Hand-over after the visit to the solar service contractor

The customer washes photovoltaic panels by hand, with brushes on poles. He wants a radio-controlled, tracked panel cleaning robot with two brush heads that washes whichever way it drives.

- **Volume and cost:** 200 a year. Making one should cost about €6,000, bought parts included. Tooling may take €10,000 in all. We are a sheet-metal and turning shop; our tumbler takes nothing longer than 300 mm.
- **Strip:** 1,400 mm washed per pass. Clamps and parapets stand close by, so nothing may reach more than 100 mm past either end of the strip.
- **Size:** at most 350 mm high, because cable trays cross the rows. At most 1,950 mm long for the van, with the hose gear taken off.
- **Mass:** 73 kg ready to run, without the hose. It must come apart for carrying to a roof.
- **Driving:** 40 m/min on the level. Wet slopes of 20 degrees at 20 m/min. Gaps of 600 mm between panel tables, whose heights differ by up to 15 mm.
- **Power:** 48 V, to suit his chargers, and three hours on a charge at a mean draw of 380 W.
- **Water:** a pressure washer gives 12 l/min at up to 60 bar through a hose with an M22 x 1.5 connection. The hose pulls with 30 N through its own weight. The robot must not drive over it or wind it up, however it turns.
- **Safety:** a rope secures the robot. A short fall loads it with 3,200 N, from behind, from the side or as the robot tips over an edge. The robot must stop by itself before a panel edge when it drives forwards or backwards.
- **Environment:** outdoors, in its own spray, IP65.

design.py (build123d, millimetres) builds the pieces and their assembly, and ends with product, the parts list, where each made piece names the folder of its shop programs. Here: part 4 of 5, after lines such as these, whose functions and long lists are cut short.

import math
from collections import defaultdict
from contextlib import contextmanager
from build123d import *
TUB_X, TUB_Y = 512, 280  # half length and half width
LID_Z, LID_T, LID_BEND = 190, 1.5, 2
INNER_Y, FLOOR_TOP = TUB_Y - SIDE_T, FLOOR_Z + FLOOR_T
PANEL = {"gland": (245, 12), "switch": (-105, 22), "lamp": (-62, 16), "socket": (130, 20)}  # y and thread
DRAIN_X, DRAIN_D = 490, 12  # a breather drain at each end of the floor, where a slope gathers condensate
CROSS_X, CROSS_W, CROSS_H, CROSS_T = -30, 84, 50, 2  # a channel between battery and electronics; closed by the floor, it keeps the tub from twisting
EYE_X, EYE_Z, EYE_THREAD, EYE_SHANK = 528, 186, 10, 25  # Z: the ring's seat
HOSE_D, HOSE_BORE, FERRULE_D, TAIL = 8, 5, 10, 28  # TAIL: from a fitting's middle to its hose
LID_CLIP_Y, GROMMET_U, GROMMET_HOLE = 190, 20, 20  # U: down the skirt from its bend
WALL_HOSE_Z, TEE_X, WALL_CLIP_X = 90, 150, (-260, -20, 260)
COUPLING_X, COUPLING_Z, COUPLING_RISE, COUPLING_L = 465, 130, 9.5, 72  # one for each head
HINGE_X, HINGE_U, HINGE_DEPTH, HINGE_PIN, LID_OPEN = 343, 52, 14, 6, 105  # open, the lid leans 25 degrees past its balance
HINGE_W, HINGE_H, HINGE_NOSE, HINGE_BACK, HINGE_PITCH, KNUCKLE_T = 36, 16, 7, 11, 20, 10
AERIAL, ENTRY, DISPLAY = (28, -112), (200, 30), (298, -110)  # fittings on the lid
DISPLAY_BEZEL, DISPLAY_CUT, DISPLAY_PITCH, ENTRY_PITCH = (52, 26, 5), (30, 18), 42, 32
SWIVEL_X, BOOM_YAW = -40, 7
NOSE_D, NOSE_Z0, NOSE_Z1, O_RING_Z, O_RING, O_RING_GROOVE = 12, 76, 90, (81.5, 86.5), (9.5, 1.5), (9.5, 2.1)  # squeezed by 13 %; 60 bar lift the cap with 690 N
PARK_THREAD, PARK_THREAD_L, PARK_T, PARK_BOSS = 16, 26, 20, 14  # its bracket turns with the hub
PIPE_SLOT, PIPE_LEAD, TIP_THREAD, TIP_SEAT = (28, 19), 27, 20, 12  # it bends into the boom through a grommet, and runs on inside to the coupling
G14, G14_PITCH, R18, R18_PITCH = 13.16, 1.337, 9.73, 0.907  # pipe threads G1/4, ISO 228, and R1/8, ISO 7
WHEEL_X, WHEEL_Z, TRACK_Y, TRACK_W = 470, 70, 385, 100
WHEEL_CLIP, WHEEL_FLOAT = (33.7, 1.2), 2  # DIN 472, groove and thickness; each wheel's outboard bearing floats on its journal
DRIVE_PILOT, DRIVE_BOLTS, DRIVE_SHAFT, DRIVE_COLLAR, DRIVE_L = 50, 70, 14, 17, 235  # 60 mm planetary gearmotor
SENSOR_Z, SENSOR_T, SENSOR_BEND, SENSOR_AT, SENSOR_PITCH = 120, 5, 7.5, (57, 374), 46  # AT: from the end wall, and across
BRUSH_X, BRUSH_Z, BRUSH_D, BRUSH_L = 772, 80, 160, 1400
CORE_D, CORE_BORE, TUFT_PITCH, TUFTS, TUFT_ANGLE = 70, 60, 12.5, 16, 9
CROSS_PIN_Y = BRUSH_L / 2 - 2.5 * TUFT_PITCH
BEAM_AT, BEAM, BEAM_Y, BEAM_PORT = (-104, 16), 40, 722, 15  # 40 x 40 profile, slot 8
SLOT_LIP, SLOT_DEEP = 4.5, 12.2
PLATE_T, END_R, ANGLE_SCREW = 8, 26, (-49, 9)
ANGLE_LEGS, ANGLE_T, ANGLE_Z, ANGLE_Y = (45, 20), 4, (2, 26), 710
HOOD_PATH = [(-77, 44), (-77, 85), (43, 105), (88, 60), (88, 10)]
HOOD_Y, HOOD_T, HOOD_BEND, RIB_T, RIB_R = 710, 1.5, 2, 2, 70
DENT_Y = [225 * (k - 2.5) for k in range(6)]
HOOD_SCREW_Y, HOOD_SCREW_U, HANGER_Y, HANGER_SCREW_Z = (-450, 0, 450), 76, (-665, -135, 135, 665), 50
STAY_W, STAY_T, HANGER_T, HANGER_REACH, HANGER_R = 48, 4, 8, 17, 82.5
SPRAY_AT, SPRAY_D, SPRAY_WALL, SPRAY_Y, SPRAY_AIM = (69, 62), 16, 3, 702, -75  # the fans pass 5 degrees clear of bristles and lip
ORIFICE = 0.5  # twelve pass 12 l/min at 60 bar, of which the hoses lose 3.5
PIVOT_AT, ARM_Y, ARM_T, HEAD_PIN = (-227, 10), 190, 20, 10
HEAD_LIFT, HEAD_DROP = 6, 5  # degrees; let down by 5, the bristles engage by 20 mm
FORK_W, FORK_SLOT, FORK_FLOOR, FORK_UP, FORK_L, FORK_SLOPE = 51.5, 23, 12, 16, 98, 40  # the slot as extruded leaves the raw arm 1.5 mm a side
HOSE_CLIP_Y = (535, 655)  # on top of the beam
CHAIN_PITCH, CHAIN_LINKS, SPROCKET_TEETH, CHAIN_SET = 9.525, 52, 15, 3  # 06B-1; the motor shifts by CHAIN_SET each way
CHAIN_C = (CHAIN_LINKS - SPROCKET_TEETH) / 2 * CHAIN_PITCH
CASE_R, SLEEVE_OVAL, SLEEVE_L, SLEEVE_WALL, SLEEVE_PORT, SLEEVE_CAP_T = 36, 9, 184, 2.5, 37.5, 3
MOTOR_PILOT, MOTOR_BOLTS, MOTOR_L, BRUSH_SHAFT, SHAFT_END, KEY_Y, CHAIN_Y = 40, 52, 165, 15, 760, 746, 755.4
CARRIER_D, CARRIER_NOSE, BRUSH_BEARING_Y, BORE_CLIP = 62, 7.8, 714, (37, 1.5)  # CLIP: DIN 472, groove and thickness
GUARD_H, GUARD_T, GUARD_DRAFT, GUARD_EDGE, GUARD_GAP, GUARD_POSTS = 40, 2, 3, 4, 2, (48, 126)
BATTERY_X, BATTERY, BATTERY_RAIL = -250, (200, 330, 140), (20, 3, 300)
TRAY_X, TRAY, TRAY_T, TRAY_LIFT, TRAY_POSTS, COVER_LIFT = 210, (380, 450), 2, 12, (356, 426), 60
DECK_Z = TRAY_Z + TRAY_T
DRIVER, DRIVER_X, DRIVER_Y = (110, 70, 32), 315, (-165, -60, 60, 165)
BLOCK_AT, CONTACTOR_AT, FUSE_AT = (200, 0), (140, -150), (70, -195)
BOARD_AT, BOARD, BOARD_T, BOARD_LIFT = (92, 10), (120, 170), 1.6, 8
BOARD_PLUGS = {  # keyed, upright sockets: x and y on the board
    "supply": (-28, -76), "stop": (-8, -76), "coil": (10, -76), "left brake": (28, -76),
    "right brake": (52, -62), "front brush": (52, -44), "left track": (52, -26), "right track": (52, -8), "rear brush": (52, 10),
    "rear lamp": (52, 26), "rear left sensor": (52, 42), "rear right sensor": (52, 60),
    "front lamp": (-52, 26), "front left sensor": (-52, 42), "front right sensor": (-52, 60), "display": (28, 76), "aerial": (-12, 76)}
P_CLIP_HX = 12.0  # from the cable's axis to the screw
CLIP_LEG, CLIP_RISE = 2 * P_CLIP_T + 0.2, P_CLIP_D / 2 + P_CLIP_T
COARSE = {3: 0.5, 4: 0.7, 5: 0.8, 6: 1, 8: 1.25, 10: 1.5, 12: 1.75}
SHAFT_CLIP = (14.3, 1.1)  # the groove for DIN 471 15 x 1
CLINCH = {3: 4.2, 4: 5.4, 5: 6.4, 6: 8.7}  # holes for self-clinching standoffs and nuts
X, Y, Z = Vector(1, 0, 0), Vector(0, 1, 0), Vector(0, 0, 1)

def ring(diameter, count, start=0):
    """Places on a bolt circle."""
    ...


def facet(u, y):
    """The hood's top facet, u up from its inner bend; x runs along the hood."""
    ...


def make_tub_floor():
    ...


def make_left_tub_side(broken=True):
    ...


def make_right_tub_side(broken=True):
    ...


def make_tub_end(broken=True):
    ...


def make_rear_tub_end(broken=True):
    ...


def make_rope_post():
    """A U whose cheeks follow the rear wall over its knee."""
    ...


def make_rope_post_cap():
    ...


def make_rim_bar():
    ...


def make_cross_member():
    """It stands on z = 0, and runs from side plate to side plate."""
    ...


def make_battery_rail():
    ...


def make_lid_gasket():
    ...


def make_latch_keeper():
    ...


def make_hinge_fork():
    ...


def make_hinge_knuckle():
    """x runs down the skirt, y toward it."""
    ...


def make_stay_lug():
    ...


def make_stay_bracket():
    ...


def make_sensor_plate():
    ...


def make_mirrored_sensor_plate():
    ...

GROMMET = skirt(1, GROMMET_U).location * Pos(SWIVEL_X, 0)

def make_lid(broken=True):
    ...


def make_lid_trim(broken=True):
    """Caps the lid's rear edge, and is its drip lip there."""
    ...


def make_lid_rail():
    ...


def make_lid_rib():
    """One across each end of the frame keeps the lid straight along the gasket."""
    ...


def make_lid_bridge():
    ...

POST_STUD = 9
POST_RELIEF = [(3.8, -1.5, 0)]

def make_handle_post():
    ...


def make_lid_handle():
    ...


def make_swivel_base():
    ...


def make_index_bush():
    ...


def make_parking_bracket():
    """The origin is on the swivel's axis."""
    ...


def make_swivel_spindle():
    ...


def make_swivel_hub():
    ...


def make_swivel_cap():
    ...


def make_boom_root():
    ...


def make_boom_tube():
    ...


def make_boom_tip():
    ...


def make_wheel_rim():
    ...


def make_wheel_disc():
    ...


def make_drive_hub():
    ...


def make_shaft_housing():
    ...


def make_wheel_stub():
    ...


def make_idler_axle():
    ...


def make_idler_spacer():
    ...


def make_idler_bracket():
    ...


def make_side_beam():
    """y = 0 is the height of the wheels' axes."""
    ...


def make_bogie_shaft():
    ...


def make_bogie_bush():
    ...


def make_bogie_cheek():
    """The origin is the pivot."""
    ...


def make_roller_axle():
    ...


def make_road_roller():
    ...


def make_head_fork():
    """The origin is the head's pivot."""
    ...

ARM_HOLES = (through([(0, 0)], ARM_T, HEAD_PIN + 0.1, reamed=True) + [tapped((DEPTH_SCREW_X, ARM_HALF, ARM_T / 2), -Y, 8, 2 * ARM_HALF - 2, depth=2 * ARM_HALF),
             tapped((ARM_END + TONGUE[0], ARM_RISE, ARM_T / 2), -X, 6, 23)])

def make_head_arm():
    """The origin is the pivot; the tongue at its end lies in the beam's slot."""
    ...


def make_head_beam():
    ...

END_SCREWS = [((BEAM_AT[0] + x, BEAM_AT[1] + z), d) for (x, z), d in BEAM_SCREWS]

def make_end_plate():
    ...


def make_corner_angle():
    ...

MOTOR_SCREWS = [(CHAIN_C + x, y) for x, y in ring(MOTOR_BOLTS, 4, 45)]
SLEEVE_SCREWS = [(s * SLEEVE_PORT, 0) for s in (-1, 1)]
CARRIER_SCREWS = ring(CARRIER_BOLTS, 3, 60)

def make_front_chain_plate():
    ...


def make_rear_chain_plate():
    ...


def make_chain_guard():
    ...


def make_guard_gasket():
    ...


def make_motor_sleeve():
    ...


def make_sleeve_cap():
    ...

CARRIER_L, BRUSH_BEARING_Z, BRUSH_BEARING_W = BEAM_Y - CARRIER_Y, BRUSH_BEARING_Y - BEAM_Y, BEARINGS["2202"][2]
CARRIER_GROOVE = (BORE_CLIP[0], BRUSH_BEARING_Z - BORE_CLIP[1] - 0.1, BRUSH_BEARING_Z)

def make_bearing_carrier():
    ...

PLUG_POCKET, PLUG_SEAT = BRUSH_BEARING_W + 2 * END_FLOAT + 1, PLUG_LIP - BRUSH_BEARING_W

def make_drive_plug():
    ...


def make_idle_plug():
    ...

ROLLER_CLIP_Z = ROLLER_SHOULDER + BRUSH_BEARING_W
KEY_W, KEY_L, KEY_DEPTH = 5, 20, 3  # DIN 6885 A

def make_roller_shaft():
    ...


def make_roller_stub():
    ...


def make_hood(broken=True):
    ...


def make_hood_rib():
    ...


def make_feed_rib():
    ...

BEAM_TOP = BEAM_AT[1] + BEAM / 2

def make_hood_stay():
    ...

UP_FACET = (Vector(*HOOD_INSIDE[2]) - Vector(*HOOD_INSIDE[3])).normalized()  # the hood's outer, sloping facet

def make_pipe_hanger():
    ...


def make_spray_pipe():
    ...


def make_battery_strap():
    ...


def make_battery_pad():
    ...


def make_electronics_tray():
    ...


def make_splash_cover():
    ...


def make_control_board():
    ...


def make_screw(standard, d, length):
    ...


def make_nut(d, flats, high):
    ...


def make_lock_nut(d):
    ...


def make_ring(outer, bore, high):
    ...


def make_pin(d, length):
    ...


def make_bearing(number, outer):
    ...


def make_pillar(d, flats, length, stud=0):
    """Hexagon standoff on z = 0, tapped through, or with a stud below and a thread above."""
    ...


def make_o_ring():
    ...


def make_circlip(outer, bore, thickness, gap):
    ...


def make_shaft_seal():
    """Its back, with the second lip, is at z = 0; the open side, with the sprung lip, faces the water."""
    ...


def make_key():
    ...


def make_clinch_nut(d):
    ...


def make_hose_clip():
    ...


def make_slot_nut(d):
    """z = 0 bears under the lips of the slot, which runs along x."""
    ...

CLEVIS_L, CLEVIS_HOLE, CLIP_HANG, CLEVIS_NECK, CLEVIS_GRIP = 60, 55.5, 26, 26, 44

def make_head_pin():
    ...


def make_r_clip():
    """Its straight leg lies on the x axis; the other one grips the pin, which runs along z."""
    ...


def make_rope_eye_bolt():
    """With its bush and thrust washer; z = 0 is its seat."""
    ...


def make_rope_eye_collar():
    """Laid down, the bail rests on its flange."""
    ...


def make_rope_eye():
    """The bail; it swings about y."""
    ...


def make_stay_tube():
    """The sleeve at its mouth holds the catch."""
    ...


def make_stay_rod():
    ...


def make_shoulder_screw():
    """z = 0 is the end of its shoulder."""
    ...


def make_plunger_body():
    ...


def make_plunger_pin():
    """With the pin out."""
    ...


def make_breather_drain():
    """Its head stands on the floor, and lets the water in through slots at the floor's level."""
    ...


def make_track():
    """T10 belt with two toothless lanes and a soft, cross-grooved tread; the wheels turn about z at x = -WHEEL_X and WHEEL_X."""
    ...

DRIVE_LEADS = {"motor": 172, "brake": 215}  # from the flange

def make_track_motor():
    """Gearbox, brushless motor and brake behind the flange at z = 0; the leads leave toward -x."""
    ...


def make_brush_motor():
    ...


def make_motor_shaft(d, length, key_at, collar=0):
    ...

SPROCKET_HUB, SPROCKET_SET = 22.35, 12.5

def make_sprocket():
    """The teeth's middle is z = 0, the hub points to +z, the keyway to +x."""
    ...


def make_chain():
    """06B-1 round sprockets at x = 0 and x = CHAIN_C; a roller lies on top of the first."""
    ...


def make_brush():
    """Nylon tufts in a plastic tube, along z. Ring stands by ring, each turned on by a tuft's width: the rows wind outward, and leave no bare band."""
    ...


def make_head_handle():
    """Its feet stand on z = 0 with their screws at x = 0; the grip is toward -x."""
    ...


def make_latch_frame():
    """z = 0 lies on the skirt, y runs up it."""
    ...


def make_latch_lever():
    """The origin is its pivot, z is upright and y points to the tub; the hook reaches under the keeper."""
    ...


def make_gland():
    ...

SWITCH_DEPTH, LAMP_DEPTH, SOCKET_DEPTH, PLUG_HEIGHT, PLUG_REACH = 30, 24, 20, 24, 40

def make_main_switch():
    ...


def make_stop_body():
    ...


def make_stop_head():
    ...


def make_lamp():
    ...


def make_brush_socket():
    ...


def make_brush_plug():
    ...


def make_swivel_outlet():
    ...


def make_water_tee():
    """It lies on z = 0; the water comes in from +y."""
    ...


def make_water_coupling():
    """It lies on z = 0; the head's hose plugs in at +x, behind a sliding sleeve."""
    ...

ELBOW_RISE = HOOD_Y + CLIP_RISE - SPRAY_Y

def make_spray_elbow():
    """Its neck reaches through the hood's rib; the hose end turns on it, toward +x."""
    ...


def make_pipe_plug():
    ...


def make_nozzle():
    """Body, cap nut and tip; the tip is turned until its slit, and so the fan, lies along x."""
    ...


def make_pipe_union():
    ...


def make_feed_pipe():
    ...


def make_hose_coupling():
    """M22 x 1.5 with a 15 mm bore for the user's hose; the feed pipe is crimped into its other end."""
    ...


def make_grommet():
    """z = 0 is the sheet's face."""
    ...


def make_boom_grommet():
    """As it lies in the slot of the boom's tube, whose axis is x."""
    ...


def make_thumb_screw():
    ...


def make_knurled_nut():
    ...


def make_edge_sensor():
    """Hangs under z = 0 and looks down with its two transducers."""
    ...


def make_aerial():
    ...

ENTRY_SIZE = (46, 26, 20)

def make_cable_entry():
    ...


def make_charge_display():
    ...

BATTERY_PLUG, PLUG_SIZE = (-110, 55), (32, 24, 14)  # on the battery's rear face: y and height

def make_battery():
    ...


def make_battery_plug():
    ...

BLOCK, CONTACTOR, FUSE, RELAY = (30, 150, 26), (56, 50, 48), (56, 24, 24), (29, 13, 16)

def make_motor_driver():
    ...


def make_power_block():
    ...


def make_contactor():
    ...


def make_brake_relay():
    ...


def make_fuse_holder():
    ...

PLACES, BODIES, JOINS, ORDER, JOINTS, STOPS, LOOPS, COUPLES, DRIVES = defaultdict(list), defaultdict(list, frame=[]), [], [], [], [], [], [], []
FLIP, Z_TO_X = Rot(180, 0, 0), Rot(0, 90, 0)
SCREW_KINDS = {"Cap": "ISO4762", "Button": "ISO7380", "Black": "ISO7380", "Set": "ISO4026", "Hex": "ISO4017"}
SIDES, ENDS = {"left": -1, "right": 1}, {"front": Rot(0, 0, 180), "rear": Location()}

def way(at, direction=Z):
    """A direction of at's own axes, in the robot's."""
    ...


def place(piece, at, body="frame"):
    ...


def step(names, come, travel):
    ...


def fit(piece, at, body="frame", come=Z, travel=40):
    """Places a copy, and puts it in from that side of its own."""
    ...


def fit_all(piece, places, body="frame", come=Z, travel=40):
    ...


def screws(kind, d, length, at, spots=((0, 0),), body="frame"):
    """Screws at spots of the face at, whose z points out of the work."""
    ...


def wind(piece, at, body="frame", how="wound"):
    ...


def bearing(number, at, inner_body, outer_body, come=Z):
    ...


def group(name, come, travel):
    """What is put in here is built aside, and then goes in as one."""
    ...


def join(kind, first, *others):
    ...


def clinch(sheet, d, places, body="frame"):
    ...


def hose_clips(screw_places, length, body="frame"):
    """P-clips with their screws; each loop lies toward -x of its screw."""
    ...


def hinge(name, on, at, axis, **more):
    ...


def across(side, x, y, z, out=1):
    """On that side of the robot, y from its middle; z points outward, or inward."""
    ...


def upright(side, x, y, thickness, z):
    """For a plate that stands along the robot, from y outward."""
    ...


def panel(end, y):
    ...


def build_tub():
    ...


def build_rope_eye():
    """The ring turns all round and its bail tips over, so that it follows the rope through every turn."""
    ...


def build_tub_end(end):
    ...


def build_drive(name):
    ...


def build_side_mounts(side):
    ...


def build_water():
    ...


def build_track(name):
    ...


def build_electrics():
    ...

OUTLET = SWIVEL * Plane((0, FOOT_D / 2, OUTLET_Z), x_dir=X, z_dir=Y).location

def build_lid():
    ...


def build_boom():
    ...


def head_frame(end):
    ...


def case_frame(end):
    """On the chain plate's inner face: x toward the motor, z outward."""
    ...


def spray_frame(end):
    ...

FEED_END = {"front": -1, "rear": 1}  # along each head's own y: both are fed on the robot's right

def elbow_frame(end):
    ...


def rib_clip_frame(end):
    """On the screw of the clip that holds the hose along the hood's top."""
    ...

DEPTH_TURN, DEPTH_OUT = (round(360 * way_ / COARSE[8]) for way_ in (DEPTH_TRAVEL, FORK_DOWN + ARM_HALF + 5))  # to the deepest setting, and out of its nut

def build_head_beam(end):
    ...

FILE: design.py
def build_brush(end):
    head, case, body, brush, rotor = head_frame(end), case_frame(end), f"{end} head", f"{end} brush", f"{end} brush motor"
    face, outward = case * Pos(0, 0, PLATE_T), Vector(way(case))
    roller, flange = case * Pos(0, 0, -BEAM_Y) * Rot(0, 0, 90), case * Pos(CHAIN_C, 0, 0)  # a roller of the chain lies in the gap by each key
    shaft = flange * Rot(0, 0, 90 - 180 / SPROCKET_TEETH)
    with group(f"{end} brush drive", outward, 220):
        plate = fit(f"{end.capitalize()} chain plate", case, body)
        carrier = fit("Bearing carrier", case, body, -Z)
        screws("Button", 4, 16, face, CARRIER_SCREWS, body)
        rings = bearing("2202", case * Pos(0, 0, BRUSH_BEARING_Z), brush, body, -Z)  # self-aligning: chain and bristles bend the roller by up to 0.4 degrees
        join("press", carrier, rings[1])
        fit("Bore circlip", case * Pos(0, 0, CARRIER_GROOVE[1] + 0.05), body, -Z, 15)
        motor = [place("Brush motor", flange, body), place("Brush motor shaft", shaft, rotor)]
        step(motor, -outward, 50)
        fit_all("Washer M5", [face * Pos(*at) for at in MOTOR_SCREWS], body)
        screws("Hex", 5, 16, face * Pos(0, 0, 1), MOTOR_SCREWS, body)
        fit("Motor sleeve", flange, body, -Z, SLEEVE_L)
        screws("Button", 4, 16, flange * Pos(0, 0, PLATE_T), SLEEVE_SCREWS, body)
        cap = flange * Pos(0, 0, -SLEEVE_L) * FLIP
        with group(f"{end} sleeve cap", -outward, 20):
            fit("Sleeve cap", cap, body)
            fit("Cable gland", cap * Pos(0, 0, SLEEVE_CAP_T), body)
            fit("Panel nut M12", cap * FLIP, body)
        screws("Black", 4, 12, cap * Pos(0, 0, SLEEVE_CAP_T), SLEEVE_SCREWS, body)
    for spot, d in END_SCREWS:
        screws("Black", d, 20, head * across(1, spot[0], BEAM_Y + PLATE_T, spot[1]), body=body)
    with group(f"{end} roller", -outward, BRUSH_L + 100):
        tube_end = roller * Pos(0, 0, BRUSH_L / 2)
        tufted = fit("Roller brush", roller, brush)
        fit("Drive plug", tube_end, brush, travel=50)
        spindle = fit("Roller shaft", tube_end, brush, travel=50)
        plug = fit("Idle plug", roller * FLIP * Pos(0, 0, BRUSH_L / 2), brush, travel=50)
        join("press", tufted, *fit_all("Cross pin", [roller * Pos(-CORE_D / 2, 0, s * CROSS_PIN_Y) * Z_TO_X for s in (-1, 1)], brush, travel=120))
        idle_rings = bearing("2202", roller * FLIP * Pos(0, 0, BRUSH_L / 2 + PLUG_SEAT), body, brush)
        join("press", plug, idle_rings[1])
    join("press", spindle, rings[0])
    fit("Circlip", roller * Pos(0, 0, BRUSH_L / 2 + ROLLER_CLIP_Z + 0.05), brush, travel=45)
    outer = Plane((BEAM_AT[0] + BEAM / 2, -ANGLE_Y, BEAM_AT[1]), x_dir=Y, z_dir=X).location
    fit("Slot nut M6", head * outer * Pos(0, 0, -SLOT_LIP), body, -X)
    with group(f"{end} corner angle", -outward, 40):
        corner = fit("Corner angle", head * Pos(BEAM_AT[0] + BEAM / 2, -BEAM_Y, 0), body)
        clinch(corner, 6, [head * across(-1, ANGLE_SCREW[0], BEAM_Y - ANGLE_T, ANGLE_SCREW[1], -1)], body)
    screws("Button", 6, 14, head * outer * Pos(0, 0, ANGLE_T), body=body)
    with group(f"{end} end plate", -outward, 40):
        fit("End plate", head * upright(-1, 0, BEAM_Y, PLATE_T, 0), body)
        fit("Roller stub", head * across(-1, 0, BEAM_Y, 0, -1), body)
        screws("Button", 8, 20, head * across(-1, 0, BEAM_Y + PLATE_T, 0), body=body)
    for kind, length, (spot, d) in [("Black", 20, screw) for screw in END_SCREWS] + [("Button", 16, (ANGLE_SCREW, 6))]:
        screws(kind, d, length, head * across(-1, spot[0], BEAM_Y + PLATE_T, spot[1]), body=body)
    sprockets = []
    for axle, on in ((roller * Pos(0, 0, BEAM_Y), brush), (shaft, rotor)):
        fit("Key", axle * Plane((BRUSH_SHAFT / 2 - KEY_DEPTH, 0, KEY_Y - BEAM_Y), x_dir=Z, z_dir=X).location, on, travel=10)
        wheel_ = axle * Pos(0, 0, CHAIN_Y - BEAM_Y) * FLIP
        sprockets.append(fit("Sprocket", wheel_, on, -Z))
        screws("Set", 5, 6, wheel_ * Pos(BRUSH_SHAFT / 2 - KEY_DEPTH + KEY_W + 6, 0, SPROCKET_SET) * Z_TO_X, body=on)
    chain = wind("Chain", case * Pos(0, 0, CHAIN_Y - BEAM_Y), body)  # laid round the sprockets and closed with a clip link
    fit_all("Pillar M4x40", [face * Pos(u, 0) for u in GUARD_POSTS], body)
    join("glue", plate, fit("Guard gasket", face, body, travel=50))
    fit("Chain guard", face, body, travel=50)
    screws("Button", 4, 8, face * Pos(0, 0, GUARD_H + GUARD_T), [(u, 0) for u in GUARD_POSTS], body)
    hinge(brush, body, head.position, outward)
    hinge(rotor, body, flange.position, outward)
    COUPLES.append({"follows": rotor, "drive": brush, "between": sprockets[::-1], "belt": chain})
    # 180 W: 0.57 N m x 12 x 0.94, and twice that at peak; 250 rpm
    DRIVES.append({"joint": brush, "by": motor, "rated": 6.4, "peak": 12.8, "speed": 1500})


def build_hood(end):
    head, body, pipe, feed = head_frame(end), f"{end} head", spray_frame(end), FEED_END[end]
    with group(f"{end} hood", Z, 120):
        hood = fit("Hood", head, body)
        ribs = [fit(piece, head * upright(s, 0, HOOD_Y - RIB_T, RIB_T, 0), body, -Z * s) for piece, s in (("Hood rib", -feed), ("Feed rib", feed))]
        join("weld", hood, *ribs)
        clinch(ribs[1], 4, [rib_clip_frame(end) * Pos(0, 0, -RIB_T) * FLIP], body)
        hose_clips([rib_clip_frame(end)], 8, body)
        with group(f"{end} spray bar", way(head, Vector(-0.3, 0, -1).normalized()), 130):
            fit("Spray pipe", pipe, body)
            for y in sorted(HANGER_Y, key=abs):
                fit("Pipe hanger", head * upright(1, 0, y - HANGER_T / 2, HANGER_T, 0), body, -Z * math.copysign(1, y), SPRAY_Y - abs(y) + 10)
            tip = Vector(*SPRAY_AT) + UP_FACET * (SPRAY_D / 2 + 6)
            screws("Set", 4, 6, head * Plane((tip.X, 0, tip.Y), x_dir=Y, z_dir=(UP_FACET.X, 0, UP_FACET.Y)).location, [(y, 0) for y in HANGER_Y], body)
            fit_all("Nozzle", [pipe * Pos(SPRAY_D / 2, 0, y) * Z_TO_X for y in DENT_Y], body, travel=10)  # their fans lie along the pipe, and overlap before they reach the glass
            fit("Pipe plug", elbow_frame(end) * Pos(0, 0, -2 * SPRAY_Y) * FLIP, body)
        screws("Button", 4, 8, head * Plane((HOOD_PATH[-1][0], 0, HANGER_SCREW_Z), x_dir=Y, z_dir=X).location, [(y, 0) for y in HANGER_Y], body)
        fit("Spray elbow", elbow_frame(end), body)
    screws("Button", 5, 8, head * facet(HOOD_SCREW_U, 0).location, [(y, 0) for y in HOOD_SCREW_Y], body)


def build_head(end, number):
    head, body = head_frame(end), f"{end} head"
    # The bristles are drawn straight, with their tips on the glass; as the head is let down they bend
    hinge(body, "frame", (head * Pos(PIVOT_AT[0], 0, PIVOT_AT[1])).position, way(head, -Y), range=[-HEAD_DROP, HEAD_LIFT], holds_by="load",
          after={f"{end} depth screw {k}": DEPTH_TURN for k in (1, 2)})  # it rests on its depth screws, and rides up over a panel's frame
    with group(body, Z, 150):
        depth_screw = build_head_beam(end)
        build_brush(end)
        build_hood(end)
    for s in (-1, 1):
        cheek, pivot = head * across(s, PIVOT_AT[0], ARM_Y - FORK_W / 2, PIVOT_AT[1], -1) * Rot(0, 0, CLIP_HANG + 90 * s), f"{body} pin {(s + 3) // 2}"
        pin = fit("Head pin", cheek, pivot, travel=CLEVIS_L + 2)
        fit("Washer M10", cheek * Pos(0, 0, -FORK_W) * FLIP, travel=12)
        join("snap", fit("R-clip", cheek * Pos(0, 0, -CLEVIS_HOLE), pivot, -X, 25), pin)
        hinge(pivot, "frame", cheek.position, way(cheek), holds_by="hand")  # nothing holds it: it turns freely and the clip's loop hangs down
    fit("Brush plug", panel(end, PANEL["socket"][0]), travel=15)
    STOPS.append({"joint": body, "at": -HEAD_DROP, "between": [depth_screw, f"Head fork-{2 * number}"]})
    STOPS.append({"joint": body, "at": HEAD_LIFT, "between": [f"Head arm-{2 * number}", f"Head fork-{2 * number}"]})


def build_robot():
    build_tub()
    for end in ENDS:
        build_tub_end(end)
    build_rope_eye()
    for name, side in SIDES.items():
        build_side_mounts(side)
        build_drive(name)
    build_water()
    build_electrics()
    build_lid()
    for name in SIDES:
        build_track(name)
    for number, end in enumerate(ENDS, 1):
        build_head(end, number)
    build_boom()


def copies(piece, shape):
    return [at * shape for at in PLACES[piece]]


# ---------------------------------------------------------------- cables and hoses
def cable(d, finish, *points):
    """Runs through corners (x, y, z), with bends of a little over three diameters; a body's name among them holds for those that follow."""
    body, spots = "frame", []
    for p in points:
        if isinstance(p, str):
            body = p
        else:
            spots.append((body, Vector(p)))
    ways = [(b - a).normalized() for (_, a), (_, b) in zip(spots, spots[1:])]
    run = [(*spots[0], ways[0])]
    for (body, corner), before, after in zip(spots[1:], ways, ways[1:]):
        back = 3.3 * d * math.tan(math.radians(before.get_angle(after)) / 2)
        run += [(body, corner - before * back, before), (body, corner + after * back, after)] if back > 0.1 else [(body, corner, before)]
    run.append((*spots[-1], ways[-1]))
    return {"d": d, "finish": finish, "through": [[body, [round(v, 1) for v in at], [round(v, 3) for v in to]] for body, at, to in run]}


def spot(at, x=0, y=0, z=0):
    return (at * Pos(x, y, z)).position


def from_board(plug, height):
    """Up from a socket of the control board."""
    x, y = BOARD_AT[0] + BOARD_PLUGS[plug][0], BOARD_AT[1] + BOARD_PLUGS[plug][1]
    return (x, y, DECK_Z + BOARD_LIFT + BOARD_T), (x, y, height)


def behind(end, fitting, depth, across_=0):
    """The last straight, level run to the back of a fitting on the end wall."""
    back = spot(panel(end, PANEL[fitting][0]), x=across_, z=-depth)
    return back - Vector(way(ENDS[end], X)) * 42, back


def hoses():
    """From the swivel over the lid to the tee, along the tub to the couplings, and from each to its spray pipe."""
    black, wall, lying, down = "black rubber", TUB_Y + CLIP_RISE, LID_Z + CLIP_RISE, spot(GROMMET, z=-LID_T / 2).Y
    runs = [cable(HOSE_D, black, "lid", spot(OUTLET, z=TAIL), spot(OUTLET, z=TAIL + 40), (SWIVEL_X, LID_CLIP_Y - 40, lying), (SWIVEL_X, LID_CLIP_Y + 20, lying), (SWIVEL_X, down, LID_Z + 25), (SWIVEL_X, down, 140),
                  "frame", (SWIVEL_X + 85, down, 120), (TEE_X, wall, WALL_HOSE_Z + TAIL + 42), (TEE_X, wall, WALL_HOSE_Z + TAIL))]  # its slack hangs beside the hinge
    for end, e in (("front", -1), ("rear", 1)):
        axis, feed, head, elbow = TUB_Y + COUPLING_RISE, FEED_END[end], head_frame(end), elbow_frame(end)
        runs.append(cable(HOSE_D, black, (TEE_X + e * TAIL, wall, WALL_HOSE_Z), (e * (WALL_CLIP_X[-1] + 30), wall, WALL_HOSE_Z), (e * (COUPLING_X - TAIL - 25), axis, COUPLING_Z), (e * (COUPLING_X - TAIL), axis, COUPLING_Z)))
        x, z, plug, loop = BEAM_AT[0] + P_CLIP_HX, BEAM_TOP + CLIP_RISE, COUPLING_X + COUPLING_L, rib_clip_frame(end) * Pos(-P_CLIP_HX, 0, CLIP_RISE)
        runs.append(cable(HOSE_D, black, (e * plug, axis, COUPLING_Z), (e * (plug + 18), axis, COUPLING_Z), (e * 605, 385, 165), f"{end} head", spot(head, x, feed * (HOSE_CLIP_Y[0] - 30), z),
                          spot(head, x, feed * (HOSE_CLIP_Y[1] + 17), z), spot(loop, 0, feed * 46), spot(loop), spot(elbow, TAIL + 14, 0, ELBOW_RISE), spot(elbow, TAIL, 0, ELBOW_RISE)))
    return runs


def wiring():
    red, black, grey = "red plastic", "black rubber", "grey plastic"
    low, mid, high, top = (DECK_Z + h for h in (13, 38, 46, 54))  # levels over the tray
    driver_in, driver_out, plug_x, plug_z = DRIVER_X - DRIVER[0] / 2, DRIVER_X + DRIVER[0] / 2, BATTERY_X + BATTERY[0] / 2 + PLUG_SIZE[0] - 12, FLOOR_TOP + BATTERY_PLUG[1]
    (bx, _), (cx, cy), (fx, fy) = BLOCK_AT, CONTACTOR_AT, FUSE_AT
    ahead, past, ramp = CROSS_X - CROSS_W / 2 - 10, CROSS_X + CROSS_W / 2 + 10, 55  # the low leads cross the cross member level with the battery's plug
    runs = [
        cable(6, red, (plug_x, -116, plug_z), (past, -116, plug_z), (past, fy, low), (fx - FUSE[0] / 2, fy, low)),  # battery to fuse
        cable(6, black, (plug_x, -104, plug_z), (past, -104, plug_z), (past + ramp, -100, low), (163, -100, low), (163, -45, low), (bx - BLOCK[0] / 2, -45, low)),  # battery to minus bar
        cable(6, red, (fx + FUSE[0] / 2, fy, low), (180, fy, low), (240, -115, high - 2), (392, -110, high - 2), *behind("rear", "switch", SWITCH_DEPTH, -4)),  # fuse to main switch
        cable(6, red, (cx + CONTACTOR[0] / 2, cy, mid), (195, cy, mid), (235, -101, high - 2), (392, -101, high - 2), *behind("rear", "switch", SWITCH_DEPTH, 4)),  # main switch to contactor
        cable(6, red, (cx + CONTACTOR[0] / 2, cy + 12, low), (bx, cy + 12, low), (bx, -BLOCK[1] / 2, low)),  # contactor to plus bar
        cable(6, black, (bx + BLOCK[0] / 2, -66, low), (237, -66, low), (237, -150, low), (driver_in, -150, low)),  # bars to the four drivers
        cable(6, black, (bx + BLOCK[0] / 2, -45, low), (driver_in, -45, low)),
        cable(6, black, (bx + BLOCK[0] / 2, 45, low), (driver_in, 45, low)),
        cable(6, black, (bx, BLOCK[1] / 2, low), (bx, 150, low), (driver_in, 150, low)),
        cable(3, red, *from_board("supply", mid), (64, cy, mid), (cx - CONTACTOR[0] / 2, cy, mid)),  # switched plus to the board
        cable(3, black, *(Vector(p) + X * 3.5 for p in from_board("supply", 78)), (67.5, -88, 78), (170, -88, 78), (170, -62, 68), (bx - BLOCK[0] / 2, -62, 68)),  # its minus
        cable(4, grey, *from_board("coil", mid), (125, -100, mid), (125, cy + CONTACTOR[1] / 2, mid)),
        cable(4, grey, *from_board("stop", top), (-20, -66, top), (-20, 232, top), (-385, 232, top), *behind("front", "switch", SWITCH_DEPTH)),
        cable(7, black, (driver_out, -165, low), (412, -165, low), (412, -245, low), (past + ramp, -245, low), (past, -245, plug_z), (ahead, -245, plug_z),
              (ahead - ramp, -245, low), (-380, -245, low), *behind("front", "socket", SOCKET_DEPTH)),  # brush drivers to their sockets
        cable(7, black, (driver_out, 165, low), (398, 165, low), *behind("rear", "socket", SOCKET_DEPTH)),
        cable(4, grey, *from_board("front lamp", high), (-40, 36, high), (-60, 222, high), (-375, 222, high), *behind("front", "lamp", LAMP_DEPTH)),
        cable(4, grey, *from_board("rear lamp", top - 3), (230, 8, top - 3), (400, -8, top - 3), *behind("rear", "lamp", LAMP_DEPTH)),
        cable(4, black, *from_board("display", mid), (120, 240, mid), (120, 240, 135), "lid", (DISPLAY[0], 190, 150), (DISPLAY[0], DISPLAY[1], 150), (*DISPLAY, LID_Z - 14)),
        cable(3, black, *from_board("aerial", mid), (80, 246, mid), (80, 246, 140), "lid", (280, 200, 156), (ENTRY[0], 110, 156), (*ENTRY, 156), (*ENTRY, LID_Z + 12)),
        cable(7, "dark grey plastic", "lid", (AERIAL[0] + 17, AERIAL[1] + 17, LID_Z + 4), (67, -72, LID_Z + 4), (67, 22, LID_Z + 4), (150, ENTRY[1], LID_Z + 6), (ENTRY[0] - ENTRY_SIZE[0] / 2, ENTRY[1], LID_Z + 6))]  # the aerial's lead
    for plug, y in zip(("front brush", "left track", "right track", "rear brush"), DRIVER_Y):  # CAN bus and enable
        y += math.copysign(15, y)
        runs.append(cable(4, grey, *from_board(plug, mid), (175, BOARD_AT[1] + BOARD_PLUGS[plug][1], mid), (238, y, low + 10 * (abs(y) > 100) + 6), (driver_in, y, low + 10 * (abs(y) > 100) + 6)))
    for name, side in SIDES.items():
        motor, brake = (side * (INNER_Y - DRIVE_LEADS[lead]) for lead in ("motor", "brake"))
        runs.append(cable(7, black, (driver_out, side * 80, low), (388, side * 80, low), (414, motor, WHEEL_Z), (WHEEL_X - 36, motor, WHEEL_Z)))  # phases and Hall sensors
        runs.append(cable(4, grey, *from_board(f"{name} brake", high), (250, brake, high), (395, brake, high), (412, brake, WHEEL_Z), (WHEEL_X - 36, brake, WHEEL_Z)))
        for end, e in (("front", -1), ("rear", 1)):
            y = side * PANEL["gland"][0]
            gland, sensor_x = panel(end, e * y), e * (TUB_X + SENSOR_AT[0])
            inside = [(e * 400, y, top - 4), (e * 430, y, spot(gland, z=-20).Z)]
            lead = [(170, side * 20 + 52, top - 4), (215, y, top - 4)] if e > 0 else [(-5 * side - 5, side * 10 + 60, top - 4), (-5 * side - 5, y, top - 4)]
            runs.append(cable(4, black, *from_board(f"{end} {name} sensor", top - 4), *lead, *inside, spot(gland, z=-20), spot(gland, z=34),
                              (sensor_x, side * 275, 150), (sensor_x, side * 295, 105), (sensor_x, side * (SENSOR_AT[1] - 30), 105)))
    for end, turned_ in ENDS.items():
        body = f"{end} head"
        plug, motor = panel(end, PANEL["socket"][0]), case_frame(end) * Pos(CHAIN_C, 0, -MOTOR_L)
        runs.append(cable(7, black, spot(plug, PLUG_REACH, 0, PLUG_HEIGHT), spot(plug, PLUG_REACH + 28, 0, PLUG_HEIGHT), spot(turned_, 575, 215, 150), body,
                          spot(turned_, 622, 300, 138), spot(turned_, 615, 420, 132), spot(motor, z=-85), spot(motor)))
    return runs


# ---------------------------------------------------------------- pieces
SHEET, BAR, PROFILE, STAINLESS = "aluminium 5052-H32", "aluminium 6061-T6", "aluminium 6063-T6", "stainless steel 303"
BLACK, WHITE, ORANGE, SILVER, DYED = "black paint", "white paint", "#f07d14 paint", "aluminium", "black anodised"


def made(material, finish, *names):
    return {name: {"folder": name.lower().replace(" ", "_"), "material": material, "finish": finish} for name in names}


def thread(male, d, pitch, start, end):
    return {"male": male, "d": d, "pitch": pitch, "from": list(start), "to": list(end)}


def outside_thread(d, pitch, z0, z1):
    return thread(True, d, pitch, (0, 0, z0), (0, 0, z1))


def inside_threads(d, spots, z0, z1, pitch=None):
    return [thread(False, d, pitch or COARSE[d], (x, y, z0), (x, y, z1)) for x, y in spots]


def unit(name, material, finish, grams, *threads, **more):
    return {"bought": name, "material": material, "finish": finish, "grams": grams, **({"threads": list(threads)} if threads else {}), **more}


def pieces():
    steel, plastic, middle = "stainless steel 304", "black plastic", [(0, 0)]
    track_motor = "brushless planetary gear motor 60 mm, 48 V 200 W, 28:1, Hall sensors, spring brake 48 V"
    brush_motor = "brushless planetary gear motor 60 mm, 48 V 180 W, 12:1, Hall sensors, shaft seal, IP65"
    latch, stop = "flush lever latch 50 x 56 with finger well and detent, snap-in, zinc lever", "emergency stop button 22 mm, 30 mm head, twist release, 1 NC, IP65"
    stay, plunger = "self-locking telescopic lid stay, 405 to 650 long, 1000 N, stainless", "index plunger M16x1.5, pin 10, travel 8, 1200 N, with rest position, stainless"
    hoist_ring = "swivel hoist ring M10 x 25, 450 kg in any direction, alloy steel, black zinc flake"
    listed = {
        **made(SHEET, BLACK, "Tub floor", "Cross member", "Tub end", "Rear tub end", "Rope post", "Rope post cap", "Left tub side", "Right tub side", "Sensor plate", "Mirrored sensor plate"),
        **made(PROFILE, BLACK, "Rim bar", "Battery rail"), **made(BAR, BLACK, "Boom root", "Boom tube", "Boom tip"),
        **made(SHEET, DYED, "Sleeve cap", "Hood stay"), **made(PROFILE, DYED, "Head beam", "Motor sleeve", "Corner angle"),
        **made(BAR, DYED, "Hinge fork", "Hinge knuckle", "Swivel base", "Swivel hub", "Shaft housing", "Idler bracket", "Side beam", "Bogie shaft",
               "Roller axle", "Head fork", "Head arm", "End plate", "Front chain plate", "Rear chain plate", "Bearing carrier", "Stay bracket", "Parking bracket"),
        **made(SHEET, WHITE, "Lid", "Hood", "Hood rib", "Feed rib"), **made(SHEET, ORANGE, "Lid trim"),
        **made(PROFILE, SILVER, "Lid rail", "Lid rib", "Wheel rim"),
        **made(BAR, SILVER, "Lid bridge", "Stay lug", "Wheel disc", "Bogie cheek", "Drive plug", "Idle plug", "Pipe hanger", "Spray pipe"),
        **made(SHEET, SILVER, "Electronics tray", "Battery strap"),
        **made(STAINLESS, "stainless steel", "Handle post", "Swivel spindle", "Index bush", "Drive hub", "Wheel stub", "Idler axle", "Idler spacer", "Roller shaft", "Roller stub"),
        **made(steel, "stainless steel", "Latch keeper", "Lid handle"), **made("brass C360", "brass", "Swivel cap"),
        **made("acetal (POM)", plastic, "Bogie bush", "Road roller"), **made("ASA", plastic, "Chain guard"), **made("PC", "clear", "Splash cover"),
        **made("foam", "black foam", "Lid gasket", "Guard gasket", "Battery pad"), **made("FR4", "green", "Control board"),
        "Track": unit("timing belt T10, 100 wide, endless, 2260 long, teeth milled off in two 20 mm edge lanes, with grooved rubber tread", "rubber", "#2b2b2d rubber", 1980, flexible=True),
        "Track motor": unit(track_motor, "steel and aluminium", BLACK, 2600, *inside_threads(5, ring(DRIVE_BOLTS, 4, 45), 0, -10)),
        "Track motor shaft": unit(track_motor, "steel C45", "steel", 80),
        "Brush motor": unit(brush_motor, "steel and aluminium", BLACK, 2000, *inside_threads(5, ring(MOTOR_BOLTS, 4, 45), 0, -10)),
        "Brush motor shaft": unit(brush_motor, "steel C45", "steel", 80),
        "Sprocket": unit("sprocket 06B-1, 15 teeth, bore 15, keyway 5", "steel C45", "zinc steel", 168, thread(False, 5, 0.8, (17, 0, SPROCKET_SET), (9.8, 0, SPROCKET_SET))),
        "Chain": unit("roller chain 06B-1, simplex, 52 pitches", "steel", "steel", 203),
        "Key": unit("parallel key DIN6885 A 5 x 5 x 20", steel, "steel", 3.7),
        "Roller brush": unit("tufted roller brush 160 x 1400, nylon bristles in a PVC tube 70 x 60", "PA6", "white plastic", 3200),
        "Head handle": unit("bridge handle, 132 centres, side grip", "PA6-GF30", "#f07d14 plastic", 75),
        "Shaft seal": unit("rotary shaft seal 25 x 40 x 7, type AS, two lips, nbr, stainless spring", "rubber", "black rubber", 11.8),
        "Hub seal": unit("end cap seal 20 x 4, nbr", "rubber", "black rubber", 2),
        "Circlip": unit("shaft circlip DIN 471 15 x 1, groove 14.3 x 1.1", "stainless spring steel 301", "stainless steel", 0.7, flexible=True),
        "Bore circlip": unit("bore circlip DIN 472 35 x 1.5, groove 37 x 1.6", "stainless spring steel 301", "stainless steel", 3.3, flexible=True),
        "Wheel circlip": unit("bore circlip DIN 472 32 x 1.2, groove 33.7 x 1.3", "stainless spring steel 301", "stainless steel", 2.3, flexible=True),
        **{f"Slot nut M{d}": unit(f"T-slot nut for profile, slot 8, M{d}", steel, "stainless steel", 14, *inside_threads(d, middle, 1.2, -6.4)) for d in (4, 6)},
        "Hose clip": unit("nylon P-clip 8 mm, 10 wide, M4, black", "PA6", plastic, 0.75, flexible=True),
        **{f"Clinch nut M{d}": {"bought": f"CLINCH M{d}"} for d in (4, 5, 6)}, "Clinch standoff": {"bought": f"STANDOFF M3x{BOARD_LIFT + TRAY_T}"},
        "Head pin": unit("hitch pin with T-handle 10 x 60, 3.2 mm cross hole, stainless A2", steel, "stainless steel", 78),
        "R-clip": unit("R-clip 2.5 mm, for 9 to 13 mm pin, DIN11024, stainless A2", "stainless spring steel 301", "stainless steel", 4, flexible=True),
        "Rope eye bolt": unit(hoist_ring, "alloy steel 42CrMo4", "blackened steel", 62, outside_thread(EYE_THREAD, COARSE[EYE_THREAD], 0, -EYE_SHANK)),
        "Rope eye collar": unit(hoist_ring, "alloy steel 42CrMo4", "blackened steel", 60), "Rope eye": unit(hoist_ring, "alloy steel 42CrMo4", "blackened steel", 66),
        "Stay tube": unit(stay, steel, "stainless steel", 190), "Stay rod": unit(stay, steel, "stainless steel", 170),
        "Shoulder screw": unit("shoulder screw 8 x 10, M6, ISO 7379, 12.9", "steel", "blackened steel", 11, outside_thread(6, 1, -2.6, -11)),
        "Plunger body": unit(plunger, steel, "stainless steel", 38, outside_thread(PARK_THREAD, 1.5, 0, -PARK_THREAD_L)), "Plunger pin": unit(plunger, steel, plastic, 38),
        "Breather drain": unit("breather drain M12 x 1.5, side inlets, one way, IP66", "PA6", plastic, 3, outside_thread(DRAIN_D, 1.5, 0, -10)),
        "Grommet": unit("push-in rubber grommet for a 20 mm hole, bore 15, 1.5 mm panel", "rubber", "black rubber", 1.9, flexible=True),
        "Boom grommet": unit("oval push-in rubber grommet for a 28 x 19 slot, 2.5 mm wall, epdm", "rubber", "black rubber", 2, flexible=True),
        "Latch frame": unit(latch, "PA6-GF30", plastic, 11), "Latch lever": unit(latch, "zinc", BLACK, 38),
        "Boom lock screw": unit("knurled thumb screw M6 x 20, with collar", steel, "blackened steel", 28, outside_thread(6, 1, 0, -20)),
        "Knurled nut": {"bought": "DIN466 M6"}, "O-ring": {"bought": f"ORING {O_RING[0]}x{O_RING[1]}"}, **{f"Washer M{d}": {"bought": f"ISO7089 M{d}"} for d in (5, 10, 12)},
        "Axle nut": {"bought": "ISO4035 M12x1.25"}, "Spindle nut": {"bought": "ISO4035 M20x1.5"}, "Thin nut M8": {"bought": "ISO4035 M8"},
        **{f"Lock nut M{d}": {"bought": f"ISO7040 M{d}"} for d in (5, 6, 10)},
        **{f"Clinch stud {size}": {"bought": f"STUD {size}"} for size in ("M4x8", "M6x16")},
        "Hinge pin": {"bought": "ISO2338 6x36", "material": STAINLESS, "finish": "stainless steel"},
        "Cross pin": unit("slotted spring pin ISO 8752 6 x 70", "stainless spring steel 301", "stainless steel", 9),
        **{f"Panel nut M{d}": unit(f"panel nut M{d} x 1.5", "PA6", plastic, d / 6, *inside_threads(d, middle, 0, 5, 1.5)) for d in (12, 16, 20, 22)},
        "Pillar M4x12": unit("hexagon standoff M4 x 12, female-female, brass", "brass", "brass", 2.5, *inside_threads(4, middle, 0, TRAY_LIFT)),
        **{f"Pillar M{d}x{length}": unit(f"hexagon standoff M{d} x {length}, male-female, brass", "brass", "brass", round(length * d * d / 46, 1), outside_thread(d, COARSE[d], 0, -stud),
                                         *inside_threads(d, middle, length, length - 2 * d)) for d, length, stud in ((4, GUARD_H, 6), (4, COVER_LIFT, 7))},
        **{f"Bearing {number} {part} ring": {"bought": f"BEARING {number}"} for number in ("6002", "6004") for part in ("inner", "outer")},  # the sealed, stainless kind
        **{f"Bearing 2202 {part} ring": unit("self-aligning ball bearing 2202-2RS, 15 x 35 x 14, stainless", "stainless steel 420", "stainless steel", grams) for part, grams in (("inner", 20), ("outer", 38))},
        "Cable gland": unit("cable gland M12 x 1.5, long thread, cable 3.5 to 7 mm, IP68", "PA6", plastic, 4, outside_thread(12, 1.5, 0, -10)),
        "Main switch": unit("rotary battery switch 22 mm, 60 V 50 A, IP65", "PA6", plastic, 60, outside_thread(22, 1.5, 0, -13)),
        "Stop button body": unit(stop, "PA6", "yellow plastic", 35, outside_thread(22, 1.5, 0, -13)), "Stop button head": unit(stop, "PA6", "red plastic", 9),
        "Status lamp": unit("panel indicator lamp 16 mm, LED, 12 V 20 mA, IP67", steel, "stainless steel", 15, outside_thread(16, 1.5, 0, -13)),
        "Brush socket": unit("panel socket 20 mm, keyed, 3 x 20 A and 5 signal poles, IP68", "PA6", plastic, 18, outside_thread(20, 1.5, 0, -13), outside_thread(18, 1, 3, 12)),
        "Brush plug": unit("angled cable plug with locking ring, keyed, 3 x 20 A and 5 signal poles, IP68", "PA6", plastic, 28, *inside_threads(18, middle, 4, 12, 1)),
        "Edge sensor": unit("ultrasonic distance sensor 5 V 10 mA, IP67", "ABS", plastic, 45, *inside_threads(3, [(0, s * SENSOR_PITCH / 2) for s in (-1, 1)], 0, -8)),
        "Aerial": unit("puck aerial 868 MHz with stud, IP67", "ASA", plastic, 35, outside_thread(6, 1, 0, -10)),
        "Cable entry": unit("deck cable entry, IP67", "ASA", plastic, 15, *inside_threads(3, [(s * ENTRY_PITCH / 2, 0) for s in (-1, 1)], 0, 7)),
        "Charge display": unit("battery charge display 12 V 10 mA, IP65, with M3 inserts", "PC", plastic, 14, *inside_threads(3, [(s * DISPLAY_PITCH / 2, 0) for s in (-1, 1)], 0, 4)),
        "Battery": unit("lithium battery pack 48 V 35 Ah with protection board and thermistor, 50 A", "lithium cells in a case", "#35506e plastic", 11200),
        "Battery plug": unit("battery plug, keyed, 2 poles, 90 A", "PA6", "yellow plastic", 15),
        "Motor driver": unit("brushless motor driver 48 V, 7 A, 15 A peak, CAN", "aluminium", "#3a3f46 paint", 230),
        "Power block": unit("distribution block, 2 poles, 80 A, with four blade fuses 58 V 15 A", "PA6", "grey plastic", 110),
        "Contactor": unit("DC contactor 60 V 50 A, coil 12 V 3 W", "PA6", "grey plastic", 190),
        "Brake relay": unit("relay for circuit boards, contact 60 V DC 1 A, coil 12 V 0.4 W", "PA6", plastic, 13),
        "Fuse holder": unit("fuse holder with fuse 58 V 40 A", "PA6", "red plastic", 30),
        "Swivel outlet": unit("crimped hose fitting R1/8, hose 8 mm, 10 MPa", steel, "blackened steel", 14, outside_thread(R18, R18_PITCH, 0, -7)),
        "Water tee": unit("hose tee with fixing lug, crimped swivel ends, hose 8 mm, 10 MPa", "brass", "brass", 62),
        "Water coupling": unit("quick coupling with fixing lug and plug, crimped ends, hose 8 mm, 10 MPa", steel, "blackened steel", 110),
        "Spray elbow": unit("banjo elbow M12 x 1.5, crimped end, hose 8 mm, 10 MPa", steel, "stainless steel", 42, outside_thread(12, 1.5, 0, -8)),
        "Pipe plug": unit("screw plug M12 x 1.5 with seal", steel, "stainless steel", 12, outside_thread(12, 1.5, 0, -8)),
        "Nozzle": unit(f"flat fan nozzle M6, {ORIFICE} mm, 1 l/min at 56 bar, 110 degrees, turnable tip with strainer and cap nut", steel, "stainless steel", 3, outside_thread(6, 1, 0, -4)),
        "Feed pipe": unit("thermoplastic pressure hose DN6, 13 across, 20 MPa, bends to R30", "TPU", "#f07d14 plastic", 125, flexible=True),
        "Pipe union": unit("crimped hose fitting G1/4 with swivel nut, DN6, 20 MPa", steel, "blackened steel", 38, outside_thread(G14, G14_PITCH, 0, -10)),
        "Hose coupling": unit("pressure hose coupling M22 x 1.5, bulkhead thread M20 x 1.5, crimped to DN6", "brass", "brass", 95,
                              outside_thread(TIP_THREAD, 1.5, 0, -10))}  # its M22 thread, free for the user's hose, is not listed
    for name in PLACES:
        kind, _, size = name.partition(" screw M")
        if kind in SCREW_KINDS:
            listed[name] = {"bought": f"{SCREW_KINDS[kind]} M{size}", "material": steel, "finish": "blackened steel" if kind == "Black" else "stainless steel"}
    listed["Handle post"]["threads"] = [outside_thread(5, 0.8, -POST_STUD, POST_RELIEF[0][1])]
    listed["Head arm"]["threads"] = [thread(False, h["tap"], h["pitch"], h["at"], Vector(h["at"]) + Vector(h["along"]) * h["length"]) for h in ARM_HOLES if "tap" in h]
    return listed


if __name__ == "__main__":
    build_robot()
    assembly = Compound(children=[
        *copies("Tub floor", make_tub_floor()),  # Tub floor
        *copies("Battery rail", make_battery_rail()),  # Battery rail
        *copies("Cross member", make_cross_member()),  # Cross member
        *copies("Tub end", make_tub_end()),  # Tub end
        *copies("Rear tub end", make_rear_tub_end()),  # Rear tub end
        *copies("Rope post", make_rope_post()),  # Rope post
        *copies("Rope post cap", make_rope_post_cap()),  # Rope post cap
        *copies("Left tub side", make_left_tub_side()),  # Left tub side
        *copies("Rim bar", make_rim_bar()),  # Rim bar
        *copies("Right tub side", make_right_tub_side()),  # Right tub side
        *copies("Lid gasket", make_lid_gasket()),  # Lid gasket
        *copies("Head fork", make_head_fork()),  # Head fork
        *copies("Sensor plate", make_sensor_plate()),  # Sensor plate
        *copies("Mirrored sensor plate", make_mirrored_sensor_plate()),  # Mirrored sensor plate
        *copies("Bogie shaft", make_bogie_shaft()),  # Bogie shaft
        *copies("Idler bracket", make_idler_bracket()),  # Idler bracket
        *copies("Shaft housing", make_shaft_housing()),  # Shaft housing
        *copies("Electronics tray", make_electronics_tray()),  # Electronics tray
        *copies("Control board", make_control_board()),  # Control board
        *copies("Splash cover", make_splash_cover()),  # Splash cover
        *copies("Battery strap", make_battery_strap()),  # Battery strap
        *copies("Battery pad", make_battery_pad()),  # Battery pad
        *copies("Hinge fork", make_hinge_fork()),  # Hinge fork
        *copies("Lid", make_lid()),  # Lid
        *copies("Lid trim", make_lid_trim()),  # Lid trim
        *copies("Lid bridge", make_lid_bridge()),  # Lid bridge
        *copies("Lid rail", make_lid_rail()),  # Lid rail
        *copies("Lid rib", make_lid_rib()),  # Lid rib
        *copies("Hinge knuckle", make_hinge_knuckle()),  # Hinge knuckle
        *copies("Stay lug", make_stay_lug()),  # Stay lug
        *copies("Stay bracket", make_stay_bracket()),  # Stay bracket
        *copies("Lid handle", make_lid_handle()),  # Lid handle
        *copies("Handle post", make_handle_post()),  # Handle post
        *copies("Swivel base", make_swivel_base()),  # Swivel base
        *copies("Index bush", make_index_bush()),  # Index bush
        *copies("Parking bracket", make_parking_bracket()),  # Parking bracket
        *copies("Swivel spindle", make_swivel_spindle()),  # Swivel spindle
        *copies("Swivel hub", make_swivel_hub()),  # Swivel hub
        *copies("Swivel cap", make_swivel_cap()),  # Swivel cap
        *copies("Latch keeper", make_latch_keeper()),  # Latch keeper
        *copies("Wheel disc", make_wheel_disc()),  # Wheel disc
        *copies("Drive hub", make_drive_hub()),  # Drive hub
        *copies("Wheel rim", make_wheel_rim()),  # Wheel rim
        *copies("Idler axle", make_idler_axle()),  # Idler axle

        *copies("Idler spacer", make_idler_spacer()),  # Idler spacer
        *copies("Bogie cheek", make_bogie_cheek()),  # Bogie cheek
        *copies("Roller axle", make_roller_axle()),  # Roller axle
        *copies("Road roller", make_road_roller()),  # Road roller
        *copies("Bogie bush", make_bogie_bush()),  # Bogie bush
        *copies("Side beam", make_side_beam()),  # Side beam
        *copies("Wheel stub", make_wheel_stub()),  # Wheel stub
        *copies("Head beam", make_head_beam()),  # Head beam
        *copies("Head arm", make_head_arm()),  # Head arm
        *copies("Hood stay", make_hood_stay()),  # Hood stay
        *copies("Front chain plate", make_front_chain_plate()),  # Front chain plate
        *copies("Bearing carrier", make_bearing_carrier()),  # Bearing carrier
        *copies("Motor sleeve", make_motor_sleeve()),  # Motor sleeve
        *copies("Sleeve cap", make_sleeve_cap()),  # Sleeve cap
        *copies("Drive plug", make_drive_plug()),  # Drive plug
        *copies("Roller shaft", make_roller_shaft()),  # Roller shaft
        *copies("Idle plug", make_idle_plug()),  # Idle plug
        *copies("Corner angle", make_corner_angle()),  # Corner angle
        *copies("End plate", make_end_plate()),  # End plate
        *copies("Roller stub", make_roller_stub()),  # Roller stub
        *copies("Guard gasket", make_guard_gasket()),  # Guard gasket
        *copies("Chain guard", make_chain_guard()),  # Chain guard
        *copies("Hood", make_hood()),  # Hood
        *copies("Hood rib", make_hood_rib()),  # Hood rib
        *copies("Feed rib", make_feed_rib()),  # Feed rib
        *copies("Spray pipe", make_spray_pipe()),  # Spray pipe
        *copies("Pipe hanger", make_pipe_hanger()),  # Pipe hanger
        *copies("Rear chain plate", make_rear_chain_plate()),  # Rear chain plate
        *copies("Boom tube", make_boom_tube()),  # Boom tube
        *copies("Boom root", make_boom_root()),  # Boom root
        *copies("Boom tip", make_boom_tip()),  # Boom tip
        *copies("Feed pipe", make_feed_pipe()),  # Feed pipe
        *copies("Clinch stud M4x8", make_pin(4, 8)),  # Clinch stud M4x8
        *copies("Clinch stud M6x16", make_pin(6, 16)),  # Clinch stud M6x16
        *copies("Clinch nut M5", make_clinch_nut(5)),  # Clinch nut M5
        *copies("Breather drain", make_breather_drain()),  # Breather drain
        *copies("Panel nut M12", make_nut(12, 17, 5)),  # Panel nut M12
        *copies("Rope eye", make_rope_eye()),  # Rope eye
        *copies("Rope eye bolt", make_rope_eye_bolt()),  # Rope eye bolt
        *copies("Rope eye collar", make_rope_eye_collar()),  # Rope eye collar
        *copies("Lock nut M10", make_lock_nut(10)),  # Lock nut M10
        *copies("Edge sensor", make_edge_sensor()),  # Edge sensor
        *copies("Cable gland", make_gland()),  # Cable gland
        *copies("Status lamp", make_lamp()),  # Status lamp
        *copies("Panel nut M16", make_nut(16, 21, 5)),  # Panel nut M16
        *copies("Water coupling", make_water_coupling()),  # Water coupling
        *copies("Brush socket", make_brush_socket()),  # Brush socket
        *copies("Panel nut M20", make_nut(20, 25, 5)),  # Panel nut M20
        *copies("Stop button body", make_stop_body()),  # Stop button body
        *copies("Stop button head", make_stop_head()),  # Stop button head
        *copies("Panel nut M22", make_nut(22, 27, 5)),  # Panel nut M22
        *copies("Main switch", make_main_switch()),  # Main switch
        *copies("Track motor", make_track_motor()),  # Track motor
        *copies("Track motor shaft", make_motor_shaft(DRIVE_SHAFT, 45, 33, DRIVE_COLLAR)),  # Track motor shaft
        *copies("Key", make_key()),  # Key
        *copies("Shaft seal", make_shaft_seal()),  # Shaft seal
        *copies("Pillar M4x12", make_pillar(4, 7, TRAY_LIFT)),  # Pillar M4x12
        *copies("Clinch nut M4", make_clinch_nut(4)),  # Clinch nut M4
        *copies("Clinch standoff", make_ring(CLINCH[3], 3, BOARD_LIFT + TRAY_T)),  # Clinch standoff
        *copies("Motor driver", make_motor_driver()),  # Motor driver
        *copies("Power block", make_power_block()),  # Power block
        *copies("Contactor", make_contactor()),  # Contactor
        *copies("Brake relay", make_brake_relay()),  # Brake relay
        *copies("Fuse holder", make_fuse_holder()),  # Fuse holder
        *copies("Pillar M4x60", make_pillar(4, 7, COVER_LIFT, 7)),  # Pillar M4x60
        *copies("Battery", make_battery()),  # Battery
        *copies("Battery plug", make_battery_plug()),  # Battery plug
        *copies("Knurled nut", make_knurled_nut()),  # Knurled nut
        *copies("Washer M5", make_ring(10, 5.3, 1)),  # Washer M5
        *copies("Stay tube", make_stay_tube()),  # Stay tube
        *copies("Stay rod", make_stay_rod()),  # Stay rod
        *copies("Shoulder screw", make_shoulder_screw()),  # Shoulder screw
        *copies("Grommet", make_grommet()),  # Grommet
        *copies("Boom grommet", make_boom_grommet()),  # Boom grommet
        *copies("Hose clip", make_hose_clip()),  # Hose clip
        *copies("Latch frame", make_latch_frame()),  # Latch frame
        *copies("Latch lever", make_latch_lever()),  # Latch lever
        *copies("Lock nut M5", make_lock_nut(5)),  # Lock nut M5
        *copies("Aerial", make_aerial()),  # Aerial
        *copies("Lock nut M6", make_lock_nut(6)),  # Lock nut M6
        *copies("Cable entry", make_cable_entry()),  # Cable entry
        *copies("Charge display", make_charge_display()),  # Charge display
        *copies("Spindle nut", make_nut(20, 30, 10)),  # Spindle nut
        *copies("Water tee", make_water_tee()),  # Water tee
        *copies("Swivel outlet", make_swivel_outlet()),  # Swivel outlet
        *copies("Plunger body", make_plunger_body()),  # Plunger body
        *copies("Plunger pin", make_plunger_pin()),  # Plunger pin
        *copies("Bearing 6004 inner ring", make_bearing("6004", outer=False)),  # Bearing 6004 inner ring
        *copies("Bearing 6004 outer ring", make_bearing("6004", outer=True)),  # Bearing 6004 outer ring
        *copies("Bearing 6002 inner ring", make_bearing("6002", outer=False)),  # Bearing 6002 inner ring
        *copies("Bearing 6002 outer ring", make_bearing("6002", outer=True)),  # Bearing 6002 outer ring
        *copies("Circlip", make_circlip(18.7, SHAFT_CLIP[0], 1, 3.3)),  # Circlip
        *copies("Bore circlip", make_circlip(BORE_CLIP[0], 30.2, BORE_CLIP[1], 6.8)),  # Bore circlip
        *copies("O-ring", make_o_ring()),  # O-ring
        *copies("Pipe union", make_pipe_union()),  # Pipe union
        *copies("Hinge pin", make_pin(HINGE_PIN, HINGE_W)),  # Hinge pin
        *copies("Hub seal", make_pin(20.3, 4)),  # Hub seal
        *copies("Wheel circlip", make_circlip(WHEEL_CLIP[0], 27.3, WHEEL_CLIP[1], 6.6)),  # Wheel circlip
        *copies("Track", make_track()),  # Track
        *copies("Washer M12", make_ring(24, 13, 2.5)),  # Washer M12
        *copies("Axle nut", make_nut(12, 18, 6)),  # Axle nut
        *copies("Slot nut M6", make_slot_nut(6)),  # Slot nut M6
        *copies("Thin nut M8", make_nut(8, 13, 4)),  # Thin nut M8
        *copies("Head handle", make_head_handle()),  # Head handle
        *copies("Slot nut M4", make_slot_nut(4)),  # Slot nut M4
        *copies("Bearing 2202 inner ring", make_bearing("2202", outer=False)),  # Bearing 2202 inner ring
        *copies("Bearing 2202 outer ring", make_bearing("2202", outer=True)),  # Bearing 2202 outer ring
        *copies("Brush motor", make_brush_motor()),  # Brush motor
        *copies("Brush motor shaft", make_motor_shaft(BRUSH_SHAFT, SHAFT_END - BEAM_Y, KEY_Y - BEAM_Y)),  # Brush motor shaft
        *copies("Roller brush", make_brush()),  # Roller brush
        *copies("Cross pin", make_ring(6, 3.6, CORE_D)),  # Cross pin
        *copies("Clinch nut M6", make_clinch_nut(6)),  # Clinch nut M6
        *copies("Sprocket", make_sprocket()),  # Sprocket
        *copies("Chain", make_chain()),  # Chain
        *copies("Pillar M4x40", make_pillar(4, 7, GUARD_H, 6)),  # Pillar M4x40
        *copies("Nozzle", make_nozzle()),  # Nozzle
        *copies("Pipe plug", make_pipe_plug()),  # Pipe plug
        *copies("Spray elbow", make_spray_elbow()),  # Spray elbow
        *copies("Head pin", make_head_pin()),  # Head pin
        *copies("Washer M10", make_ring(20, 10.5, 2)),  # Washer M10
        *copies("R-clip", make_r_clip()),  # R-clip
        *copies("Brush plug", make_brush_plug()),  # Brush plug
        *copies("Hose coupling", make_hose_coupling()),  # Hose coupling
        *copies("Boom lock screw", make_thumb_screw()),  # Boom lock screw
        *copies("Black screw M3x12", make_screw("ISO7380", 3, 12)),  # Black screw M3x12
        *copies("Black screw M4x12", make_screw("ISO7380", 4, 12)),  # Black screw M4x12
        *copies("Black screw M5x20", make_screw("ISO7380", 5, 20)),  # Black screw M5x20
        *copies("Black screw M6x14", make_screw("ISO7380", 6, 14)),  # Black screw M6x14
        *copies("Black screw M6x20", make_screw("ISO7380", 6, 20)),  # Black screw M6x20
        *copies("Black screw M6x25", make_screw("ISO7380", 6, 25)),  # Black screw M6x25
        *copies("Black screw M8x20", make_screw("ISO7380", 8, 20)),  # Black screw M8x20
        *copies("Button screw M3x5", make_screw("ISO7380", 3, 5)),  # Button screw M3x5
        *copies("Button screw M3x8", make_screw("ISO7380", 3, 8)),  # Button screw M3x8
        *copies("Button screw M4x12", make_screw("ISO7380", 4, 12)),  # Button screw M4x12
        *copies("Button screw M4x16", make_screw("ISO7380", 4, 16)),  # Button screw M4x16
        *copies("Button screw M4x40", make_screw("ISO7380", 4, 40)),  # Button screw M4x40
        *copies("Button screw M4x8", make_screw("ISO7380", 4, 8)),  # Button screw M4x8
        *copies("Button screw M5x10", make_screw("ISO7380", 5, 10)),  # Button screw M5x10
        *copies("Button screw M5x12", make_screw("ISO7380", 5, 12)),  # Button screw M5x12
        *copies("Button screw M5x16", make_screw("ISO7380", 5, 16)),  # Button screw M5x16
        *copies("Button screw M5x8", make_screw("ISO7380", 5, 8)),  # Button screw M5x8
        *copies("Button screw M6x14", make_screw("ISO7380", 6, 14)),  # Button screw M6x14
        *copies("Button screw M6x16", make_screw("ISO7380", 6, 16)),  # Button screw M6x16
        *copies("Button screw M6x20", make_screw("ISO7380", 6, 20)),  # Button screw M6x20
        *copies("Button screw M8x20", make_screw("ISO7380", 8, 20)),  # Button screw M8x20
        *copies("Cap screw M5x20", make_screw("ISO4762", 5, 20)),  # Cap screw M5x20
        *copies("Cap screw M5x40", make_screw("ISO4762", 5, 40)),  # Cap screw M5x40
        *copies("Cap screw M6x14", make_screw("ISO4762", 6, 14)),  # Cap screw M6x14
